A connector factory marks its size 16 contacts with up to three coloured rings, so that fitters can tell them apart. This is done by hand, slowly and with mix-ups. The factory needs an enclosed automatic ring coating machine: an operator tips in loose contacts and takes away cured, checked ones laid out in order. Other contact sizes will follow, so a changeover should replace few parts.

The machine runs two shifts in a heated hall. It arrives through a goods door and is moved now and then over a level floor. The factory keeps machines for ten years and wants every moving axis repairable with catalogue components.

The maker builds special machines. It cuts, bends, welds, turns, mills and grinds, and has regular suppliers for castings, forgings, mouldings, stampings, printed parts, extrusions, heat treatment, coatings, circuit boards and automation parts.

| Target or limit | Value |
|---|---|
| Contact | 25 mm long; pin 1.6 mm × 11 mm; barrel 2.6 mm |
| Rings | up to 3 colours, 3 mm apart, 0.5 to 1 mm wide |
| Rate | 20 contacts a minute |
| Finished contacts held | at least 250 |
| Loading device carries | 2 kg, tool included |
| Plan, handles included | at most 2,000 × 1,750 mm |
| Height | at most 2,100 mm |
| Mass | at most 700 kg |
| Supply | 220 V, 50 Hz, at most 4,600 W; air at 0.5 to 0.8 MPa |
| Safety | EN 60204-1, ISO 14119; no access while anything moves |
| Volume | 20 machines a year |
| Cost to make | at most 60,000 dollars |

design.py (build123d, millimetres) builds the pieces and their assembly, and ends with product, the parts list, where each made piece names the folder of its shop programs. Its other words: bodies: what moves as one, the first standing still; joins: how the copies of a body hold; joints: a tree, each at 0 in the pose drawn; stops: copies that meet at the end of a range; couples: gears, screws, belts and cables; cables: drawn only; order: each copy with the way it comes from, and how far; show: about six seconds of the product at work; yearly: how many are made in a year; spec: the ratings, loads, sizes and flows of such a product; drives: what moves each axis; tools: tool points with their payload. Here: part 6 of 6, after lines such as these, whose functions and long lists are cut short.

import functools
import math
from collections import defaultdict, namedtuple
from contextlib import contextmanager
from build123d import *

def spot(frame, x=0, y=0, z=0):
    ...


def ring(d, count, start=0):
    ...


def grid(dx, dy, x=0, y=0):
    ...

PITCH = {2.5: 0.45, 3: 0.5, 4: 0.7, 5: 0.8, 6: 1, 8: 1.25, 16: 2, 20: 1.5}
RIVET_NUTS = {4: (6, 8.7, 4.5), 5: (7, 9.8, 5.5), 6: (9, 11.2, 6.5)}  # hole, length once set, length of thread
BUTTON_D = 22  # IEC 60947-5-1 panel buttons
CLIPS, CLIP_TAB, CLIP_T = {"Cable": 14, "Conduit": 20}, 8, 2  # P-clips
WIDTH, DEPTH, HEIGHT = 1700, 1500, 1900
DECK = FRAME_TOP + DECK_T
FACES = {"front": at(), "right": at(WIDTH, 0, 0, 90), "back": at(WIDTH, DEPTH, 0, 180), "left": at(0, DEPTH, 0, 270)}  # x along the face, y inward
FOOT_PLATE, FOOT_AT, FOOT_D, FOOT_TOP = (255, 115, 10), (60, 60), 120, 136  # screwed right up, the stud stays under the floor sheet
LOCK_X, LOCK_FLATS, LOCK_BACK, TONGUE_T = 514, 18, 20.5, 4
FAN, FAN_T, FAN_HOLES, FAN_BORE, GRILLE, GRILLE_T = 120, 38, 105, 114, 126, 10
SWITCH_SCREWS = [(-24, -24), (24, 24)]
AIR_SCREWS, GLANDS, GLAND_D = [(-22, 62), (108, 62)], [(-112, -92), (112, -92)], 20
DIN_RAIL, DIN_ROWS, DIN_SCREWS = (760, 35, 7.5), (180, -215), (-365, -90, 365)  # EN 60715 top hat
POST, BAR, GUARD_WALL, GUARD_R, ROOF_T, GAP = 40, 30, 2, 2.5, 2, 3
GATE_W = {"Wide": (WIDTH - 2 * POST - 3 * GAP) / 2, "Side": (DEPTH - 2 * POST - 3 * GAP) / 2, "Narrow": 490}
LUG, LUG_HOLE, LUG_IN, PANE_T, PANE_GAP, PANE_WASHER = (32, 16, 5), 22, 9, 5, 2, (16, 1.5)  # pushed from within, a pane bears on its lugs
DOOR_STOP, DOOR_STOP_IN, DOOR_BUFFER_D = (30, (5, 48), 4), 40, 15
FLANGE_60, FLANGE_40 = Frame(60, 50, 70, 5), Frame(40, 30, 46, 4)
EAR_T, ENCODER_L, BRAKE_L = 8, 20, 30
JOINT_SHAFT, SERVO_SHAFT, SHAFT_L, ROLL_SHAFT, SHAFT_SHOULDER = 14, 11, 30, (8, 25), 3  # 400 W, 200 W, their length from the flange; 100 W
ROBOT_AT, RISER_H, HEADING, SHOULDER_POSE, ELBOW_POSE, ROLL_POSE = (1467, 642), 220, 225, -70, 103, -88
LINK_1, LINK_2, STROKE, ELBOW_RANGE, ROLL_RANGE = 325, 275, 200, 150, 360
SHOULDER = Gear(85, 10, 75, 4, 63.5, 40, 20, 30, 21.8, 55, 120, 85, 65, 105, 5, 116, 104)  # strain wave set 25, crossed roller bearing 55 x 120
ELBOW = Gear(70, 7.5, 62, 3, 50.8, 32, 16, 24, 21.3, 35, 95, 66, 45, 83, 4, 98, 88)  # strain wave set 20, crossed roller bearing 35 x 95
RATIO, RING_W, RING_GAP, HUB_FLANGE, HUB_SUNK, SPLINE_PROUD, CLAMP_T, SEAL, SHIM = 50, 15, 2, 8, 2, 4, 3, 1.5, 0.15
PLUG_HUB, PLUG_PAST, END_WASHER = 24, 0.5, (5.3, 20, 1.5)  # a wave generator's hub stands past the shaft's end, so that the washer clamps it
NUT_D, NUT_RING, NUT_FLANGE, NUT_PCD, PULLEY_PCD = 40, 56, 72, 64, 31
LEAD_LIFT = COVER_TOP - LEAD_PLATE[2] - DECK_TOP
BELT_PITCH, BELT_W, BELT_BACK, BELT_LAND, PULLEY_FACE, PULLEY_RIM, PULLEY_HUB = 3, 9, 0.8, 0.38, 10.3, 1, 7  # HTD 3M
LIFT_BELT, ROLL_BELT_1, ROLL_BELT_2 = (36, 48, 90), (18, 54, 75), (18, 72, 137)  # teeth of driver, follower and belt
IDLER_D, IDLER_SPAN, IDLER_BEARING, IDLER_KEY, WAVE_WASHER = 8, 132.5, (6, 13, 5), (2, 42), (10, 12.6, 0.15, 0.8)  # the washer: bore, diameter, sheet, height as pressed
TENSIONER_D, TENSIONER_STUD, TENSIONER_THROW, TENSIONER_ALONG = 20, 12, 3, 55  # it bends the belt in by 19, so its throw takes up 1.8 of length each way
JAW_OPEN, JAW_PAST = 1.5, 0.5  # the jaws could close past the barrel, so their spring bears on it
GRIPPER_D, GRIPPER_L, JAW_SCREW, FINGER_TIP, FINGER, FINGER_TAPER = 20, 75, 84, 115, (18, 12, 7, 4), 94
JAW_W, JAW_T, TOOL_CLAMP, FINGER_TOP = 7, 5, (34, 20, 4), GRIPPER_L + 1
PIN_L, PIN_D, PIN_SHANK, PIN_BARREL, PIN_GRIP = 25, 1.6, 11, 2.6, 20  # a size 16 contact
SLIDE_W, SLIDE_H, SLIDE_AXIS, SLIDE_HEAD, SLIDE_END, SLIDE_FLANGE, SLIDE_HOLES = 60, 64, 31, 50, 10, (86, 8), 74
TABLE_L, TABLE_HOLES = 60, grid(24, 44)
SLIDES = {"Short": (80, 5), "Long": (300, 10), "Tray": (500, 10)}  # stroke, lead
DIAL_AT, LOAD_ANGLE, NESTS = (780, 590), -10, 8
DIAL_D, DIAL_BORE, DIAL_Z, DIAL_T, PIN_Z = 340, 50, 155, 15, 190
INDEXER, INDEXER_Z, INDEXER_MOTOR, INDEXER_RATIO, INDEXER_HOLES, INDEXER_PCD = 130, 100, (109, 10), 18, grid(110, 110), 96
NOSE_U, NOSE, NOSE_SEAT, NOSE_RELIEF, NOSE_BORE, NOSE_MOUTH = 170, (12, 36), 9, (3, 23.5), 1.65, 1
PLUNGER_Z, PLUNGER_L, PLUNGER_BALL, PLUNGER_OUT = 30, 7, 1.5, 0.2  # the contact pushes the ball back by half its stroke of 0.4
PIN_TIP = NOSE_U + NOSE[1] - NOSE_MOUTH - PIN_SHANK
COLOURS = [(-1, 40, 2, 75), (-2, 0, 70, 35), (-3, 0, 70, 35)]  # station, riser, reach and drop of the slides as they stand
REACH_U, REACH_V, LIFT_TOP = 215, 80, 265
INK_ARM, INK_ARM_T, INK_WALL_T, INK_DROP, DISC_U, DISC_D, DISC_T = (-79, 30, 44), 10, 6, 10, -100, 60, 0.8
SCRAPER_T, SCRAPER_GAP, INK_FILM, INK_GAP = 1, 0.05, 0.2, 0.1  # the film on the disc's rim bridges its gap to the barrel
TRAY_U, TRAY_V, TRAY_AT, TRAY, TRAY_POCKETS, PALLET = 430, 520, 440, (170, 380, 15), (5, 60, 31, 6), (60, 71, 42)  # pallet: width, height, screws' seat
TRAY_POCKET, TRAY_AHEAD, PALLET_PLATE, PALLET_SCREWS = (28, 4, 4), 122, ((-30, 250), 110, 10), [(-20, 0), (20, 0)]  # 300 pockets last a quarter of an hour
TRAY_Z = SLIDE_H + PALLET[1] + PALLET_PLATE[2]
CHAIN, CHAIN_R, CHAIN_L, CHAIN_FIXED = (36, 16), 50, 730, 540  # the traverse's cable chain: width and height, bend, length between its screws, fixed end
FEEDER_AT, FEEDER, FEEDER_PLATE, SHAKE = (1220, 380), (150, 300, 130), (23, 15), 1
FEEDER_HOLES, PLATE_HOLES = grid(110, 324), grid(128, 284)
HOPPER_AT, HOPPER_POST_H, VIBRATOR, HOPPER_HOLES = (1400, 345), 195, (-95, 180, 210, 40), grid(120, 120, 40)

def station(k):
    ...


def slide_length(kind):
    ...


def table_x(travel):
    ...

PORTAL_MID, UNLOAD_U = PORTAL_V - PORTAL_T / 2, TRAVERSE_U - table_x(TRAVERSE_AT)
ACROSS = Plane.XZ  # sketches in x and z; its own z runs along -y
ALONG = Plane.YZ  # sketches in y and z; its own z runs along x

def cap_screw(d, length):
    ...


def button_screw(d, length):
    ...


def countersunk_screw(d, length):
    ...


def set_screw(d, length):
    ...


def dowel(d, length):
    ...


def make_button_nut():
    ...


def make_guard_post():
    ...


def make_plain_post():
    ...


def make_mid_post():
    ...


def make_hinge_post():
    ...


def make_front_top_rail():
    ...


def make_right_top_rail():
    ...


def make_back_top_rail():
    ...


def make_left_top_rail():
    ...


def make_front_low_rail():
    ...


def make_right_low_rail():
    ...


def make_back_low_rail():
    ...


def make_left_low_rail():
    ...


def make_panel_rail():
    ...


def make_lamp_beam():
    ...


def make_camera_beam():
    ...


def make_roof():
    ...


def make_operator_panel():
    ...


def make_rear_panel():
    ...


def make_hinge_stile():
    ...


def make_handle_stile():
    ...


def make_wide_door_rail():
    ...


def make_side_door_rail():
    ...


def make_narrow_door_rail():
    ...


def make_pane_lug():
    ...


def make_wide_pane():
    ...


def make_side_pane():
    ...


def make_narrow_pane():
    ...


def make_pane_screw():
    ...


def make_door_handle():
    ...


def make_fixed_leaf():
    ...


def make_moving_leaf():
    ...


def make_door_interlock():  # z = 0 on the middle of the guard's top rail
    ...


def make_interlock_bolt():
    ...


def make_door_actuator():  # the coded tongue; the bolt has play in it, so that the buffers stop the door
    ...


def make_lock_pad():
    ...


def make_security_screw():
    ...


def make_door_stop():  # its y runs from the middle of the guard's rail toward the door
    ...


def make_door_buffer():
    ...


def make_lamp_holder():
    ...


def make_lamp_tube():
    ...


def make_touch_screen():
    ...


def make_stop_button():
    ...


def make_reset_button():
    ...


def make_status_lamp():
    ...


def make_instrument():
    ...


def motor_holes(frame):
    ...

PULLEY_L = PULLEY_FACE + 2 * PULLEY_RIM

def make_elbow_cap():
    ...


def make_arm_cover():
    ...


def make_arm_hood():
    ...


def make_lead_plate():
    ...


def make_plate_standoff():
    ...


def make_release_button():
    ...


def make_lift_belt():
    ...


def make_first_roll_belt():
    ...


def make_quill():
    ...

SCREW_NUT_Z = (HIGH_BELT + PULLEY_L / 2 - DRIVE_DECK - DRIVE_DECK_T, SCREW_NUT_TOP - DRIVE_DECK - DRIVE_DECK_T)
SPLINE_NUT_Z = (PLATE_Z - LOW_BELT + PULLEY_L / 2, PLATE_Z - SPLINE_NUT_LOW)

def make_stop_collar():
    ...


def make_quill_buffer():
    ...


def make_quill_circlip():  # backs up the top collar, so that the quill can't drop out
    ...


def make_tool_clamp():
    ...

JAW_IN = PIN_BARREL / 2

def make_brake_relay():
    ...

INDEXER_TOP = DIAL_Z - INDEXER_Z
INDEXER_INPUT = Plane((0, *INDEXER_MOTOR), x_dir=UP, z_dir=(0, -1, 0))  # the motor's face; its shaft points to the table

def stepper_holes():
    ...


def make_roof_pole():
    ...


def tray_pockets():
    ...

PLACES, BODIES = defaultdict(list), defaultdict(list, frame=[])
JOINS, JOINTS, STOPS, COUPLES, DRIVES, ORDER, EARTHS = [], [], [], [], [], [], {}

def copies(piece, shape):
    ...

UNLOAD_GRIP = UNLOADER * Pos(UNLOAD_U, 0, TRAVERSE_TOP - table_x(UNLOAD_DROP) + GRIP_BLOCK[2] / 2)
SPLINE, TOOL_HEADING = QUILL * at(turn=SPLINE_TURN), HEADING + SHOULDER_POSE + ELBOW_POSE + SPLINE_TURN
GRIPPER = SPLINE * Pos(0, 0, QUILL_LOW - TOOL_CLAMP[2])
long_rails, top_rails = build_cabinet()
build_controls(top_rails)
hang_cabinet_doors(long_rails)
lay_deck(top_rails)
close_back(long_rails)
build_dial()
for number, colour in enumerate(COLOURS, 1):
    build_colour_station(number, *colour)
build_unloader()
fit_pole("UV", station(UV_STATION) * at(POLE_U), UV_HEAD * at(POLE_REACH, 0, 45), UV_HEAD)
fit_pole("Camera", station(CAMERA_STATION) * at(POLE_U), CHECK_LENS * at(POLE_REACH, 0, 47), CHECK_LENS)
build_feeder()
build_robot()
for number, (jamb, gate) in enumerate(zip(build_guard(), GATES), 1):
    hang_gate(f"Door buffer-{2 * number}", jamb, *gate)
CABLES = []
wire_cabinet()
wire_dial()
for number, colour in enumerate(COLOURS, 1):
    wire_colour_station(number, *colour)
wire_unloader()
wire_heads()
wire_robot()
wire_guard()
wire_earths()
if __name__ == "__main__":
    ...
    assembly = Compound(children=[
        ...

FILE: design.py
        *copies("Lift belt", make_lift_belt()),  # Lift belt
        *copies("Brake relay", make_brake_relay()),  # Brake relay
        *copies("First roll belt", make_first_roll_belt()),  # First roll belt
        *copies("Quill", make_quill()),  # Quill
        *copies("Quill buffer", make_quill_buffer()),  # Quill buffer
        *copies("Stop collar", make_stop_collar()),  # Stop collar
        *copies("Quill circlip", make_quill_circlip()),  # Quill circlip
        *copies("Elbow cap", make_elbow_cap()),  # Elbow cap
        *copies("Plate standoff", make_plate_standoff()),  # Plate standoff
        *copies("Lead plate", make_lead_plate()),  # Lead plate
        *copies("Release button", make_release_button()),  # Release button
        *copies("Button nut", make_button_nut()),  # Button nut
        *copies("Arm cover", make_arm_cover()),  # Arm cover
        *copies("Arm hood", make_arm_hood()),  # Arm hood
        *copies("Tool clamp", make_tool_clamp()),  # Tool clamp
        *copies("Guard post", make_guard_post()),  # Guard post
        *copies("Front low rail", make_front_low_rail()),  # Front low rail
        *copies("Right low rail", make_right_low_rail()),  # Right low rail
        *copies("Plain post", make_plain_post()),  # Plain post
        *copies("Back low rail", make_back_low_rail()),  # Back low rail
        *copies("Left low rail", make_left_low_rail()),  # Left low rail
        *copies("Mid post", make_mid_post()),  # Mid post
        *copies("Hinge post", make_hinge_post()),  # Hinge post
        *copies("Panel rail", make_panel_rail()),  # Panel rail
        *copies("Front top rail", make_front_top_rail()),  # Front top rail
        *copies("Right top rail", make_right_top_rail()),  # Right top rail
        *copies("Back top rail", make_back_top_rail()),  # Back top rail
        *copies("Left top rail", make_left_top_rail()),  # Left top rail
        *copies("Lamp beam", make_lamp_beam()),  # Lamp beam
        *copies("Camera beam", make_camera_beam()),  # Camera beam
        *copies("Door stop", make_door_stop()),  # Door stop
        *copies("Door buffer", make_door_buffer()),  # Door buffer
        *copies("Operator panel", make_operator_panel()),  # Operator panel
        *copies("Rear panel", make_rear_panel()),  # Rear panel
        *copies("Touch screen", make_touch_screen()),  # Touch screen
        *copies("Stop button", make_stop_button()),  # Stop button
        *copies("Reset button", make_reset_button()),  # Reset button
        *copies("Status lamp", make_status_lamp()),  # Status lamp
        *copies("Instrument", make_instrument()),  # Instrument
        *copies("Lamp holder", make_lamp_holder()),  # Lamp holder
        *copies("Lamp tube", make_lamp_tube()),  # Lamp tube
        *copies("Roof pole", make_roof_pole()),  # Roof pole
        *copies("Door interlock", make_door_interlock()),  # Door interlock
        *copies("Interlock bolt", make_interlock_bolt()),  # Interlock bolt
        *copies("Roof", make_roof()),  # Roof
        *copies("Hinge stile", make_hinge_stile()),  # Hinge stile
        *copies("Wide door rail", make_wide_door_rail()),  # Wide door rail
        *copies("Handle stile", make_handle_stile()),  # Handle stile
        *copies("Pane lug", make_pane_lug()),  # Pane lug
        *copies("Lock pad", make_lock_pad()),  # Lock pad
        *copies("Wide pane", make_wide_pane()),  # Wide pane
        *copies("Pane screw", make_pane_screw()),  # Pane screw
        *copies("Door handle", make_door_handle()),  # Door handle
        *copies("Door actuator", make_door_actuator()),  # Door actuator
        *copies("Security screw", make_security_screw()),  # Security screw
        *copies("Fixed leaf", make_fixed_leaf()),  # Fixed leaf
        *copies("Moving leaf", make_moving_leaf()),  # Moving leaf
        *copies("Side door rail", make_side_door_rail()),  # Side door rail
        *copies("Side pane", make_side_pane()),  # Side pane
        *copies("Narrow door rail", make_narrow_door_rail()),  # Narrow door rail
        *copies("Narrow pane", make_narrow_pane()),  # Narrow pane
        *copies("Button screw M3x10", button_screw(3, 10)),  # Button screw M3x10
        *copies("Button screw M3x8", button_screw(3, 8)),  # Button screw M3x8
        *copies("Button screw M4x10", button_screw(4, 10)),  # Button screw M4x10
        *copies("Button screw M4x12", button_screw(4, 12)),  # Button screw M4x12
        *copies("Button screw M4x14", button_screw(4, 14)),  # Button screw M4x14
        *copies("Button screw M4x16", button_screw(4, 16)),  # Button screw M4x16
        *copies("Button screw M4x8", button_screw(4, 8)),  # Button screw M4x8
        *copies("Button screw M5x10", button_screw(5, 10)),  # Button screw M5x10
        *copies("Button screw M5x16", button_screw(5, 16)),  # Button screw M5x16
        *copies("Countersunk screw M6x30", countersunk_screw(6, 30)),  # Countersunk screw M6x30
        *copies("Dowel 3x10", dowel(3, 10)),  # Dowel 3x10
        *copies("Dowel 4x20", dowel(4, 20)),  # Dowel 4x20
        *copies("Dowel 4x30", dowel(4, 30)),  # Dowel 4x30
        *copies("Dowel 5x30", dowel(5, 30)),  # Dowel 5x30
        *copies("Dowel 6x20", dowel(6, 20)),  # Dowel 6x20
        *copies("Screw M2.5x10", cap_screw(2.5, 10)),  # Screw M2.5x10
        *copies("Screw M3x12", cap_screw(3, 12)),  # Screw M3x12
        *copies("Screw M3x14", cap_screw(3, 14)),  # Screw M3x14
        *copies("Screw M3x20", cap_screw(3, 20)),  # Screw M3x20
        *copies("Screw M4x10", cap_screw(4, 10)),  # Screw M4x10
        *copies("Screw M4x12", cap_screw(4, 12)),  # Screw M4x12
        *copies("Screw M4x14", cap_screw(4, 14)),  # Screw M4x14
        *copies("Screw M4x16", cap_screw(4, 16)),  # Screw M4x16
        *copies("Screw M4x20", cap_screw(4, 20)),  # Screw M4x20
        *copies("Screw M4x25", cap_screw(4, 25)),  # Screw M4x25
        *copies("Screw M4x30", cap_screw(4, 30)),  # Screw M4x30
        *copies("Screw M4x35", cap_screw(4, 35)),  # Screw M4x35
        *copies("Screw M4x45", cap_screw(4, 45)),  # Screw M4x45
        *copies("Screw M4x50", cap_screw(4, 50)),  # Screw M4x50
        *copies("Screw M5x10", cap_screw(5, 10)),  # Screw M5x10
        *copies("Screw M5x12", cap_screw(5, 12)),  # Screw M5x12
        *copies("Screw M5x14", cap_screw(5, 14)),  # Screw M5x14
        *copies("Screw M5x16", cap_screw(5, 16)),  # Screw M5x16
        *copies("Screw M5x20", cap_screw(5, 20)),  # Screw M5x20
        *copies("Screw M5x22", cap_screw(5, 22)),  # Screw M5x22
        *copies("Screw M5x25", cap_screw(5, 25)),  # Screw M5x25
        *copies("Screw M5x30", cap_screw(5, 30)),  # Screw M5x30
        *copies("Screw M5x35", cap_screw(5, 35)),  # Screw M5x35
        *copies("Screw M5x50", cap_screw(5, 50)),  # Screw M5x50
        *copies("Screw M5x55", cap_screw(5, 55)),  # Screw M5x55
        *copies("Screw M6x12", cap_screw(6, 12)),  # Screw M6x12
        *copies("Screw M6x16", cap_screw(6, 16)),  # Screw M6x16
        *copies("Screw M6x20", cap_screw(6, 20)),  # Screw M6x20
        *copies("Screw M6x25", cap_screw(6, 25)),  # Screw M6x25
        *copies("Screw M6x45", cap_screw(6, 45)),  # Screw M6x45
        *copies("Screw M8x12", cap_screw(8, 12)),  # Screw M8x12
        *copies("Screw M8x20", cap_screw(8, 20)),  # Screw M8x20
        *copies("Screw M8x25", cap_screw(8, 25)),  # Screw M8x25
        *copies("Set screw M3x4", set_screw(3, 4)),  # Set screw M3x4
        *copies("Set screw M5x12", set_screw(5, 12)),  # Set screw M5x12
        *copies("Set screw M5x8", set_screw(5, 8)),  # Set screw M5x8
    ])


def made(material, finish, *names, **more):
    return {name: {"folder": name.lower().replace(" ", "_"), "material": material, "finish": finish, **more} for name in names}


def bought(name, material, finish, grams, threads=(), **more):
    return {"bought": name, "material": material, "finish": finish, "grams": grams, **({"threads": list(threads)} if threads else {}), **more}


def taps(d, z, points=((0, 0),), plane=Plane.XY, male=False, pitch=None):
    return [{"male": male, "d": d, "pitch": pitch or PITCH[d], "from": spot(plane.location, *p, z[0]), "to": spot(plane.location, *p, z[1])} for p in points]


def stud(d, z, pitch=None):
    return taps(d, z, male=True, pitch=pitch)


def joint_parts(title, gear, size, torque, grams):
    reducer, motor = f"strain wave reducer, cup component set {size}, 50 to 1, {torque} N m, input bore {JOINT_SHAFT}", f"AC servo motor 60 flange, 400 W, 1.27 N m, shaft {JOINT_SHAFT} keyed and oil-sealed, absolute encoder"
    bearing = f"bolted crossed roller bearing {gear.ring_d} x {gear.ring_od} x {RING_W}, sealed on both sides"
    return {
        f"{title} spline": bought(reducer, "cast iron", "grey steel", grams[0]),
        f"{title} flexspline": bought(reducer, "alloy steel", "bright steel", grams[1]),
        f"{title} wave generator": bought(reducer, "bearing steel", "bright steel", grams[2]),
        f"{title} outer ring": bought(bearing, "bearing steel", "ground steel", grams[3]),
        f"{title} inner ring": bought(bearing, "bearing steel", "ground steel", grams[4], taps(gear.ring_screw, (0, RING_W), ring(gear.inner_pcd, 8))),
        f"{title} motor": bought(motor, "aluminium", BLACK, 780),
        f"{title} rotor": bought(motor, "steel", "bright steel", 290, taps(5, (SHAFT_L, SHAFT_L - 12))),
        f"{title} encoder": bought(motor, "PA6", "black plastic", 80),
        f"{title} shim": bought(f"diamond-coated friction shim for cup set {size}, {SHIM} thick", "steel", "grey steel", grams[5]),
        f"{title} seal": {"bought": f"ORING {gear.od}x{SEAL}", "material": "rubber NBR"},
    }


def slide_parts(kind, grams):
    name = f"ball screw slide 60 wide, stroke {SLIDES[kind][0]}, lead {SLIDES[kind][1]}"
    return {
        f"{kind} slide": bought(name, "aluminium", "black anodised aluminium", grams, taps(5, (0, 12.5), [(y, SLIDE_AXIS + z) for y, z in motor_holes(FLANGE_60)], ALONG)),
        f"{kind} screw": bought(name, "bearing steel", "bright steel", round(0.8 * slide_length(kind))),
        f"{kind} table": bought(name, "aluminium", "aluminium", 450, taps(5, (SLIDE_H, SLIDE_H - 13), TABLE_HOLES)),
    }


WHITE, BLACK, GREY, POLISHED = "#eeeeec paint", "#18181a paint", "#77736f anodised aluminium", "chrome"
ALUMINIUM = "aluminium 6061-T6"
STANDARD = {"Screw": "ISO4762", "Button screw": "ISO7380", "Countersunk screw": "ISO10642", "Set screw": "ISO4026", "Dowel": "ISO2338"}
BRIGHT = {"Button screw": {"material": "stainless steel 304", "finish": "stainless steel"}}
SERVO, ROLL_SERVO = "AC servo motor 60 flange, 200 W, 0.64 N m, absolute encoder", "AC servo motor 40 flange, 100 W, 0.32 N m, shaft 8 keyed, absolute encoder"
BRAKED_SERVO, LIFT_SERVO = f"{SERVO}, spring brake 24 V", f"{SERVO}, spring brake 24 V, short body, shaft 11 keyed"
FOOT, BOLT, TENSIONER = "levelling foot M16 x 100, base 120, rubber pad", "weld-on drop bolt 6 with a friction spring", "belt tension roller 20 x 11 on an eccentric stud"
SCREW_SPLINE, INDEXER_UNIT, AIR_SET = "ball screw spline 20, lead 20, with two rotary nuts", "hollow rotary table 130, right-angle gearbox 18 to 1", "filter regulator set G1/4 with gauge, 24 V dump valve and pressure switch"
HINGE, CASTOR, LOCK, HANDLE = "stainless butt hinge 60 x 60 x 3", "swivel castor 63 x 32, polyurethane on nylon, 250 kg, top plate 77 x 67", "quarter-turn cam lock M20 with key", "isolator handle 64 x 64, red on yellow, with detent"
GRIP, STEP, SLIP = "parallel gripper air cylinder, round body 20 with a pinned shank, stroke 4, spring closed", "closed-loop stepper motor NEMA 11 with built-in CANopen driver, 24 V, 0.06 N m", "through-bore slip ring 30, 6 ways, 24 V 10 A and bus"
FEED, VIBRATE, LAMP = "flexible feeder 300 x 150, four voice coils and back light, 24 V", "linear vibrator, electromagnetic actuator 220 V 30 W", "LED machine lamp 24 V 12 W"
GUARD_LOCK, PLUNGER = "coded guard lock, holds 1300 N, bolt shot by a spring and drawn by a solenoid 24 V 6 W", "spring ball plunger M3 x 7, slot, 1.5 to 3 N"
SMALL_BEARING = "deep groove ball bearing 686 ZZ, {} x {} x {}".format(*IDLER_BEARING)

PIECES = {
    **made("mild steel S235", WHITE, "Corner post", "Mullion", "Sill", "Lintel", "Back rail", "Floor rail", "Deck rail", "Foot plate"),
    **made("steel DC01", WHITE, "Floor", "Side skin", "Back skin", "Air skin", "Front skin", "Air recess", "Switch recess", "Fan door", "Lock door", "Rear panel", "Base cover"),
    **made("steel DC01", "#b4bbb6 paint", "Operator panel"),
    **made("galvanised steel DX51D", "zinc steel", "Backplate", "Backplate angle"),
    **made("aluminium 5052-H32", "aluminium", "Roof"),
    **made("aluminium 5052-H32", WHITE, "Shoulder cap", "Elbow cap", "Lead plate"),
    **made("stainless steel 304", POLISHED, "Guard post", "Plain post", "Mid post", "Hinge post", "Lamp beam", "Camera beam", "Hinge stile", "Handle stile", "Pane lug", "Panel rail", "Lock pad", "Door stop",
           *(f"{face.title()} {level} rail" for face in FACES for level in ("top", "low")), *(f"{size} door rail" for size in GATE_W)),
    **made("acrylic", "clear", *(f"{size} pane" for size in GATE_W)),  # a cast grade that stops the UV head's light
    **made("aluminium 6063-T6", "#d8d8d6 anodised aluminium", "Door handle"),
    **made("mild steel S235", "#77736f paint", *(f"{kind} {part}" for kind in ("Riser", "Dial", "Hopper") for part in ("foot", "tube", "top")), "Centre tube"),
    **made("aluminium A356", WHITE, "Robot base", "Inner link"),
    **made("PA12", "#f2f2f2 paint", "Arm cover", "Arm hood"),
    **made(ALUMINIUM, "black anodised aluminium", "Outer link", "Pole arm", "Tool clamp", "Gripper block", "Tow bracket"),
    **made("steel DC01", BLACK, "Chain trough"),
    **made(ALUMINIUM, "aluminium", "Deck", "Shoulder housing", "Elbow housing", "Shoulder flange", "Elbow flange", "Drive deck", "Deck post"),
    **made(ALUMINIUM, GREY, "Dial", "Ring riser", "Spindle block", "Slide riser", "Stand foot", "Stand upright", "Stand gusset", "Ink arm", "Ink wall", "Pole foot", "UV pole", "Camera pole", "Roof pole",
           "Portal", "Portal foot", "Cross plate", "Pallet", "Pallet plate", "Cup ring", "Torque collar"),
    **made("steel C45", "blackened steel", "Shoulder hub", "Elbow hub", "Shoulder clamp ring", "Elbow clamp ring", "Stop collar", "Idler shaft", "Stop ring"),
    **made("tool steel O1", "blackened steel", "Finger", "Spindle nose"),
    **made("stainless steel 303", "stainless steel", "Colour disc"),
    **made("stainless steel 304", "stainless steel", "Scraper", "Hopper", "Hopper lid"),
    **made("acetal (POM)", "white plastic", "Output tray", "Feeder plate"),
    **made("acetal (POM)", "black plastic", "Ink pot"),  # black, so that no light cures the ink in it
    **{name: {"bought": f"{STANDARD[kind]} {size}", **BRIGHT.get(kind, {})} for name in PLACES for kind, _, size in [name.rpartition(" ")] if kind in STANDARD and "x" in size},
    **{f"Rivet nut M{d}": bought(f"rivet nut M{d}, small countersunk head, knurled body {body}", "stainless steel 304", "stainless steel", round(0.035 * d * length, 1), taps(d, (thread - length, -length)))
       for d, (body, length, thread) in RIVET_NUTS.items()},
    "Weld stud": bought("weld stud ISO 13918 M5 x 12", "mild steel S235", "copper", 2, stud(5, (2, 12))),
    "Ring terminal": bought("crimp ring terminal M5 for 4 mm2, toothed", "copper", "tin", 1.5),
    "Thumb screw": bought("knurled thumb screw DIN 464 M4 x 12", "stainless steel 303", "stainless steel", 8, stud(4, (0, -12))),
    "Nut M3": {"bought": "ISO4032 M3"},
    "Nut M4": {"bought": "ISO4032 M4"},
    "Nut M5": {"bought": "ISO4032 M5"},
    "Foot nut": {"bought": "ISO4032 M16"},
    "Door washer": {"bought": "NYLON M6"},
    "Door pivot": {"bought": "ISO2338 6x60"},
    "Tray dowel": bought("locating dowel, taper head 10, ground shank 6 m6 x 9", "steel", "bright steel", 5.4),
    "Idler outer ring": bought(SMALL_BEARING, "bearing steel", "bright steel", 1.7),
    "Idler inner ring": bought(SMALL_BEARING, "bearing steel", "bright steel", 1),
    "Shaft washer": bought("large washer {} x {} x {}".format(*END_WASHER), "steel", "zinc steel", 3.4),
    "Gland nut": bought("lock nut M20 x 1.5", "brass", "nickel", 9, taps(GLAND_D, (0, 5))),
    "Button nut": bought("lock nut M22 x 1", "PA6", "black plastic", 2, taps(BUTTON_D, (0, 5), pitch=1)),
    "Mains gland": bought("cable gland M20, grips 10 to 14", "PA6", "black plastic", 12, stud(GLAND_D, (0, -10))),
    "Service gland": bought("cable gland M20 with a three-hole insert", "PA6", "black plastic", 13, stud(GLAND_D, (0, -10))),
    "Centre bush": bought("push-in cable bush, hole 21", "rubber EPDM", "black rubber", 1.5),
    "Grommet": bought("push-in cable bush 40", "rubber EPDM", "black rubber", 9),
    "Tube bush": bought("push-in bush for 4 mm tube, hole 7", "rubber EPDM", "black rubber", 0.3),
    **{f"{kind} clip": bought(f"rubber-lined P-clip {d}, band 12", "rubber EPDM", "black rubber", round(0.2 * d, 1)) for kind, d in CLIPS.items()},
    "Foot": bought(FOOT, "steel", "nickel", 1500, stud(16, (49, FOOT_TOP))),
    "Foot pad": bought(FOOT, "rubber NBR", "#d2601a plastic", 80),
    "Castor plate": bought(CASTOR, "steel", BLACK, 150),
    "Castor fork": bought(CASTOR, "steel", BLACK, 290),
    "Castor wheel": bought(CASTOR, "PA6", "#8e1418 plastic", 95),
    "Fan": bought("mains axial fan 120 x 120 x 38, 230 V 18 W", "aluminium", BLACK, 550, taps(4, (0, -12), grid(FAN_HOLES, FAN_HOLES))),
    "Fan guard": bought("fan guard 120", "ABS", "black plastic", 55),
    "Door pull": bought("flush pull 100 x 22", "zinc", "chrome", 45),
    "Door catch": bought("magnetic catch, 40 N", "PA6", "white plastic", 25),
    "Drop bolt guide": bought(BOLT, "mild steel S235", WHITE, 105),
    "Drop bolt": bought(BOLT, "steel", "zinc steel", 21),
    "Lock barrel": bought(LOCK, "zinc", "chrome", 30, stud(GLAND_D, (0, -17))),
    "Lock plug": bought(LOCK, "zinc", "chrome", 28, taps(4, (-LOCK_BACK - TONGUE_T, -13))),
    "Lock tongue": bought("cam lock tongue 48", "steel", "zinc steel", 19),
    "Isolator": bought("isolator switch 32 A 230 V, two poles", "PA6 V0", "black plastic", 210, taps(4, (0, -10), SWITCH_SCREWS)),
    "Isolator plate": bought(HANDLE, "PC", "#f2b01e plastic", 35),
    "Isolator knob": bought(HANDLE, "PC", "#d3122a plastic", 30),
    "Air unit": bought(AIR_SET, "aluminium", "#b9b9b6 paint", 900),
    "Air knobs": bought(AIR_SET, "PA6", "black plastic", 160),
    "Air gauge": bought(AIR_SET, "steel", BLACK, 50),
    "Gauge dial": bought(AIR_SET, "aluminium", "white paint", 3),
    "Pressure switch": bought(AIR_SET, "ABS", "white plastic", 70),
    "Breaker": bought("circuit breaker 25 A 230 V, two poles, DIN rail clip", "PA6 V0", "light grey plastic", 240),
    "Contactor": bought("contactor 25 A, three poles and a mirror contact, coil 24 V, DIN rail clip", "PA6 V0", "dark grey plastic", 380),
    "Safety relay": bought("safety relay 24 V, two channels, prompt and delayed outputs, feedback loop, DIN rail clip", "PA6 V0", "yellow plastic", 450),
    "Power supply": bought("enclosed power supply 230 V to 24 V 960 W, DIN rail clip", "aluminium", "aluminium", 2470),
    "PLC": bought("PLC 24 V with EtherCAT and CANopen, 32 inputs, 32 outputs, DIN rail clip", "ABS V0", "dark grey plastic", 650),
    "Servo drive": bought("four-axis servo drive 230 V, 4 x 200 W, 24 V for logic and brake outputs, safe torque off", "aluminium", BLACK, 2600),
    "Vision computer": bought("fanless vision computer 24 V 40 W", "aluminium", "aluminium", 1700),
    "UV driver": bought("UV LED driver 24 V 30 W", "aluminium", "light grey paint", 700),
    "Terminal block": bought("fused terminal strip, 32 A a way, with 57 A feed terminals and earth bar, DIN rail clip", "PA6 V0", "grey plastic", 500),
    "DIN rail": bought(f"top-hat rail EN 60715 35 x 7.5, {DIN_RAIL[0]} long", "steel", "zinc steel", 280),
    "Robot controller": bought("four-axis robot controller 230 V 1550 W, brake output, safe torque off", "steel", "light grey paint", 7500),
    "Fixed leaf": bought(HINGE, "stainless steel 304", "#d0d0d0 stainless steel", 62),
    "Moving leaf": bought(HINGE, "stainless steel 304", "#d0d0d0 stainless steel", 50),
    "Door interlock": bought(GUARD_LOCK, "PA6", "dark grey plastic", 330),
    "Interlock bolt": bought(GUARD_LOCK, "stainless steel 304", "stainless steel", 10),
    "Door actuator": bought("coded tongue for a guard lock", "stainless steel 304", "stainless steel", 27),
    "Security screw": bought("one-way security screw M4 x 8, button head", "stainless steel 304", "stainless steel", 1.2, stud(4, (0, -8))),
    "Pane screw": bought(f"button screw M4 x 12 with a captive, rubber-faced washer {PANE_WASHER[0]}", "stainless steel 304", "stainless steel", 3.6, stud(4, (0, PANE_WASHER[1] - 12))),
    "Door buffer": bought(f"rubber buffer {DOOR_BUFFER_D} x {POST - BAR} on an M4 stud", "rubber NBR", "black rubber", 4, stud(4, (0, -6))),
    "Lamp holder": bought(LAMP, "ABS", "black plastic", 260),
    "Lamp tube": bought(LAMP, "PC", "white plastic", 280),
    "Touch screen": bought("touch screen 7 inch, 24 V 10 W", "ABS", "black plastic", 650),
    "Stop button": bought("emergency stop button, two contacts", "PA6", "red plastic", 55, stud(BUTTON_D, (0, -12), 1)),
    "Reset button": bought("panel push button 22, 24 V", "PA6", "blue plastic", 14, stud(BUTTON_D, (0, -10), 1)),
    "Status lamp": bought("three-colour status lamp 24 V 2 W", "PC", "#e8e8e0 plastic", 45, stud(BUTTON_D, (0, -12), 1)),
    "Instrument": bought("digital panel meter 24 V 1 W", "ABS", "#4a7fbd plastic", 90),
    **joint_parts("Shoulder", SHOULDER, 25, 39, (230, 95, 180, 631, 369, 1)),
    **joint_parts("Elbow", ELBOW, 20, 25, (130, 56, 125, 370, 250, 0.6)),
    "Base socket": bought("circular connector M20 with its keyed plug, 250 V 10 A", "zinc", "nickel", 70, stud(GLAND_D, (0, -14))),
    "Encoder battery": bought("lithium cell 3.6 V in a screw-on holder, protected", "PA6", "black plastic", 28),
    "Conduit gland": bought("swivel conduit fitting M20 for 24 conduit", "PA6", "black plastic", 24, stud(GLAND_D, (0, -10))),
    "Release button": bought("panel push button 22, 24 V", "PA6", "white plastic", 14, stud(BUTTON_D, (0, -10), 1)),
    "Lift motor": bought(LIFT_SERVO, "aluminium", BLACK, 600, taps(5, (0, -EAR_T), motor_holes(FLANGE_60))),
    "Lift rotor": bought(LIFT_SERVO, "steel", "bright steel", 230),
    "Lift brake": bought(LIFT_SERVO, "steel", "zinc steel", 340),
    "Brake disc": bought(LIFT_SERVO, "phenolic laminate", "brown plastic", 20),
    "Lift encoder": bought(LIFT_SERVO, "PA6", "black plastic", 80),
    "Roll motor": bought(ROLL_SERVO, "aluminium", BLACK, 310, taps(4, (0, -EAR_T), motor_holes(FLANGE_40))),
    "Roll rotor": bought(ROLL_SERVO, "steel", "bright steel", 110),
    "Roll encoder": bought(ROLL_SERVO, "PA6", "black plastic", 45),
    **{name: bought(f"timing pulley HTD 3M, {teeth} teeth, 9 mm belt, bore {bore}" + (" keyed" if hub else f", pilot {NUT_D} H7"), "aluminium", "aluminium", grams, taps(3, (hub / 2, bore / 2), [(0, (PULLEY_L + PULLEY_HUB) / 2)], ALONG) if hub else ())
       for name, teeth, bore, hub, grams in (("Small pulley", 18, 8, 16, 8), ("Idler pulley", 54, 8, 16, 66), ("Lift pulley", 36, 11, 19, 30), ("Nut pulley", 48, 22, 0, 39), ("Spline pulley", 72, 22, 0, 104))},
    **{name: bought(f"timing belt round-tooth 3 mm, 9 wide, endless, {belt[2] * BELT_PITCH} long, {belt[2]} teeth", "rubber", "black rubber", round(0.06 * belt[2]), flexible=True)
       for name, belt in (("Lift belt", LIFT_BELT), ("First roll belt", ROLL_BELT_1), ("Second roll belt", ROLL_BELT_2))},
    "Idler key": bought("parallel key DIN 6885 A, {0} x {0} x {1}".format(*IDLER_KEY), "steel C45", "bright steel", 1.3),
    "Tensioner stud": bought(TENSIONER, "steel", "bright steel", 16, taps(4, (0, 12), [(TENSIONER_THROW, 0)])),
    "Tensioner roller": bought(TENSIONER, "bearing steel", "bright steel", 17),
    "Quill": bought(SCREW_SPLINE, "bearing steel", "dark steel", 480),
    "Nut housing": bought(SCREW_SPLINE, "bearing steel", "blackened steel", 350),
    "Screw nut": bought(SCREW_SPLINE, "bearing steel", "bright steel", 265, taps(3, (SCREW_NUT_Z[0], SCREW_NUT_Z[0] + 10), ring(PULLEY_PCD, 6))),
    "Spline nut": bought(SCREW_SPLINE, "bearing steel", "blackened steel", 345, taps(3, (SPLINE_NUT_Z[0], SPLINE_NUT_Z[0] + 10), ring(PULLEY_PCD, 6))),
    "Brake relay": bought("flanged relay 24 V, one changeover contact 10 A, blade terminals 6.3", "PA6", "black plastic", 30),
    "Plate standoff": bought(f"hexagon standoff M4 x {LEAD_LIFT}, male and female", "steel", "zinc steel", 28, stud(4, (0, -8)) + taps(4, (LEAD_LIFT, LEAD_LIFT - 9))),
    **{name: bought(f"rubber buffer sleeve {size}, 90 Shore A", "rubber NBR", "black rubber", grams)
       for name, size, grams in (("Shoulder buffer", "30 x 12.5 x 8", 5.5), ("Elbow buffer", "30 x 12.5 x 14", 9.6), ("Quill buffer", "36 x 19.5 x 5", 4.2))},
    "Stop spacer": bought("spacer 8.4 x 13 x 6", "steel", "zinc steel", 3.6),
    "Quill circlip": bought("circlip DIN 471 20 x 1.2", "spring steel", "blackened steel", 1.3),
    "Wave washer": bought("wave spring washer for a 13 bearing, 12.6 x 10 x 0.15, 13 N", "spring steel", "blackened steel", 0.05, flexible=True),
    "Gripper": bought(GRIP, "aluminium", "#3c4044 anodised aluminium", 62),
    "Gripper jaw": bought(GRIP, "steel", "bright steel", 5, taps(3, (-JAW_IN - JAW_T, -JAW_IN), [(0, -JAW_SCREW)], ACROSS)),
    "Ball plunger": bought(PLUNGER, "steel", "blackened steel", 0.28, stud(3, (PLUNGER_OUT + PLUNGER_L, PLUNGER_OUT))),
    "Plunger ball": bought(PLUNGER, "bearing steel", "bright steel", 0.014),
    "Contact": bought("pin contact, size 16", "brass", "#a87848 brass", 0.6, prop=True),
    "Slide motor": bought(SERVO, "aluminium", BLACK, 720),
    "Slide rotor": bought(SERVO, "steel", "bright steel", 260),
    "Braked motor": bought(BRAKED_SERVO, "aluminium", BLACK, 1080),
    "Braked rotor": bought(BRAKED_SERVO, "steel", "bright steel", 260),
    "Coupling": bought("disc clamp coupling 25 x 23, bores 11 and 8", "aluminium", "aluminium", 25),
    **slide_parts("Short", 1000), **slide_parts("Long", 1900), **slide_parts("Tray", 2700),
    "Indexer": bought(INDEXER_UNIT, "aluminium", "#8c8f94 paint", 1700, taps(5, (0, 12.5), motor_holes(FLANGE_60), INDEXER_INPUT)),
    "Indexer table": bought(INDEXER_UNIT, "steel", "bright steel", 1900, taps(5, (INDEXER_TOP, INDEXER_TOP - 14), ring(INDEXER_PCD, 6))),
    "Indexer input": bought(INDEXER_UNIT, "steel", "bright steel", 19),
    "Slip ring": bought(SLIP, "aluminium", "#7d848c paint", 380),
    "Slip ring core": bought(SLIP, "aluminium", "black anodised aluminium", 190),
    "Stepper": bought(STEP, "steel", BLACK, 125, taps(2.5, (0, -5), stepper_holes())),
    "Stepper rotor": bought(STEP, "steel", "bright steel", 35),
    "Lens": bought("C-mount lens 25 mm with ring light", "aluminium", "black anodised aluminium", 140, stud(25.4, (95, 99), 0.794)),
    "Camera": bought("machine vision camera, 1 inch sensor, C-mount, strobe output, 24 V 3 W", "aluminium", "#e6cf3c paint", 90, taps(25.4, (0, 6), pitch=0.794)),
    "UV head": bought("UV LED spot head 365 nm, 10 W, with shroud", "aluminium", "black anodised aluminium", 170),
    "Feeder": bought(FEED, "aluminium", "#1668b4 paint", 7000),

    "Feeder platform": bought(FEED, "aluminium", "#cfe6fa plastic", 1400, taps(4, (FEEDER[2] + 12, FEEDER[2]), PLATE_HOLES)),
    "Vibrator": bought(VIBRATE, "aluminium", "#8f8f90 paint", 6000, taps(4, (VIBRATOR[0], VIBRATOR[0] + 10), [(s * 70, 12) for s in (-1, 1)], ALONG)),
    "Vibrator top": bought(VIBRATE, "aluminium", "aluminium", 800, taps(5, (VIBRATOR[3] + 12, VIBRATOR[3] + 2), HOPPER_HOLES)),
    "Side light": bought("LED bar light, blue, 24 V 4 W", "aluminium", "#5ec8f8 plastic", 90),
    "Vibrator controller": bought("vibrator controller 220 V 1 A", "steel", "#a9b5aa paint", 1100),
    "Light controller": bought("feeder and light controller 24 V 100 W", "steel", "#26242a paint", 1100),
    "Valve island": bought("valve island, three 5/2 valves 24 V, with silencer", "aluminium", "#7a6c60 paint", 800),
    "Parts bin": bought("parts bin 260 x 220 x 55", "PP", "#14506a plastic", 240),
    "Reject cup": bought("straight beaker 70 x 130", "PP", "dark grey plastic", 43),
    "Part sensor": bought("laser sensor with background suppression, 24 V 1 W", "ABS", "black plastic", 12),
    "Chain end": bought("end bracket of a cable chain {} x {}, radius {}".format(*CHAIN, CHAIN_R), "PA6", "black plastic", 6),
}


def arm_to(x, y, heading):
    """Shoulder, elbow and roll that bring the gripper over a point, with the contact's tip toward heading."""
    dx, dy = x - ROBOT_AT[0], y - ROBOT_AT[1]
    elbow = math.acos((dx ** 2 + dy ** 2 - LINK_1 ** 2 - LINK_2 ** 2) / (2 * LINK_1 * LINK_2))
    inner = math.degrees(math.atan2(dy, dx) - math.atan2(LINK_2 * math.sin(elbow), LINK_1 + LINK_2 * math.cos(elbow))) % 360
    shoulder, elbow = inner - HEADING - SHOULDER_POSE, math.degrees(elbow) - ELBOW_POSE
    return {"shoulder": round(shoulder, 4), "elbow": round(elbow, 4), "roll": round(heading - TOOL_HEADING - shoulder - elbow, 4)}


def at_spindle(gap):
    """The arm at the loading station, with its contact this far short of home."""
    return arm_to(*spot(station(0), PIN_TIP + PIN_GRIP + gap)[:2], LOAD_ANGLE + 180)


def jaws(name, opening):
    return {f"{name} {side} jaw": opening for side in ("left", "right")}


TOOL_POINT, UNLOAD_POINT = (spot(frame, z=1 - FINGER_TIP) for frame in (GRIPPER, UNLOAD_GRIP))
TO_PLATE, TO_SPINDLE = DECK + FEEDER[2] + 12 + FEEDER_PLATE[0] - FEEDER_PLATE[1] + PIN_BARREL / 2 + 0.2 - TOOL_POINT[2], DECK + PIN_Z - TOOL_POINT[2]
TO_PIN, TO_TRAY = (UNLOAD_POINT[2] - DECK - z for z in (PIN_Z, TRAY_Z + TRAY[2] + 2))
NEXT_POCKET, DRAW_OUT = tray_pockets()[-5], PIN_SHANK + NOSE_MOUTH + 3
POCKET = {"traverse": UNLOAD_U - TRAY_U - NEXT_POCKET[0] - PIN_GRIP + PIN_L / 2, "tray": NEXT_POCKET[1] - TRAY_AHEAD}
PAINT = {k: v for n, (_, riser, reach, drop) in enumerate(COLOURS, 1) for k, v in (
    (f"reach {n}", PIN_TIP + 12 + 3 * n - (REACH_U + table_x(reach) + DISC_U)),
    (f"dip {n}", riser + LIFT_TOP - table_x(drop) - INK_DROP + (DISC_D + PIN_BARREL) / 2 + INK_GAP - PIN_Z))}
SPIN = {**{f"spindle {k}": 720 for k in range(2, 7)}, **{f"disc {n}": round(720 * PIN_BARREL / DISC_D, 1) for n in (1, 2, 3)}}  # disc and barrel roll on each other
SHOW = [
    {"move": {**arm_to(FEEDER_AT[0] - 20, FEEDER_AT[1] - 10, 260), "shake": SHAKE, "hopper": -SHAKE, **{k: v for k, v in PAINT.items() if "reach" in k}, **jaws("unloader", JAW_OPEN)}, "seconds": 0.8},
    {"move": {"lift": TO_PLATE, "shake": 0, "hopper": 0, **PAINT, "unloader lift": TO_PIN, **jaws("robot", JAW_OPEN)}, "seconds": 0.7},
    {"move": {**jaws("robot", 0), **jaws("unloader", 0), **SPIN}, "seconds": 0.7},
    {"move": {"lift": 0, **{k: 0 for k in PAINT if "dip" in k}, "traverse": -DRAW_OUT}, "seconds": 0.6},
    {"move": {**at_spindle(DRAW_OUT), "unloader lift": 0, **{k: 0 for k in PAINT if "reach" in k}}, "seconds": 0.8},
    {"move": {"lift": TO_SPINDLE, **POCKET}, "seconds": 0.6},
    *({"move": at_spindle(gap), "seconds": 0.1, "steady": True} for gap in (10, 5, 0)),
    {"move": {"unloader lift": TO_TRAY}, "seconds": 0.3},
    {"move": jaws("unloader", JAW_OPEN), "seconds": 0.1},
    *({"move": at_spindle(gap), "seconds": 0.1, "steady": True} for gap in (5, 10, DRAW_OUT)),
    {"move": {"lift": 0, "unloader lift": 0}, "seconds": 0.4},
    {"move": {"shoulder": 0, "elbow": 0, "roll": 0, "traverse": 0, "tray": -300, "dial": -360 / NESTS, **jaws("unloader", 0)}, "seconds": 1},
]

product = {
    "name": "Colour ring coating cell with a four-axis SCARA loader",
    "yearly": 20,
    "pieces": PIECES,
    "bodies": BODIES,
    "joins": JOINS,
    "joints": JOINTS,
    "stops": STOPS,
    "couples": COUPLES,
    "drives": DRIVES,
    "tools": [{"on": "Gripper-2", "at": TOOL_POINT, "payload_kg": 2}, {"on": "Gripper-1", "at": UNLOAD_POINT, "payload_kg": 0.1}],
    "cables": CABLES,
    "order": ORDER,
    "show": SHOW,
    "spec": {
        "size": [WIDTH, DEPTH, HEIGHT],
        "grams": 600000,
        "volts": 220,
        "watts": 4600,
    },
}
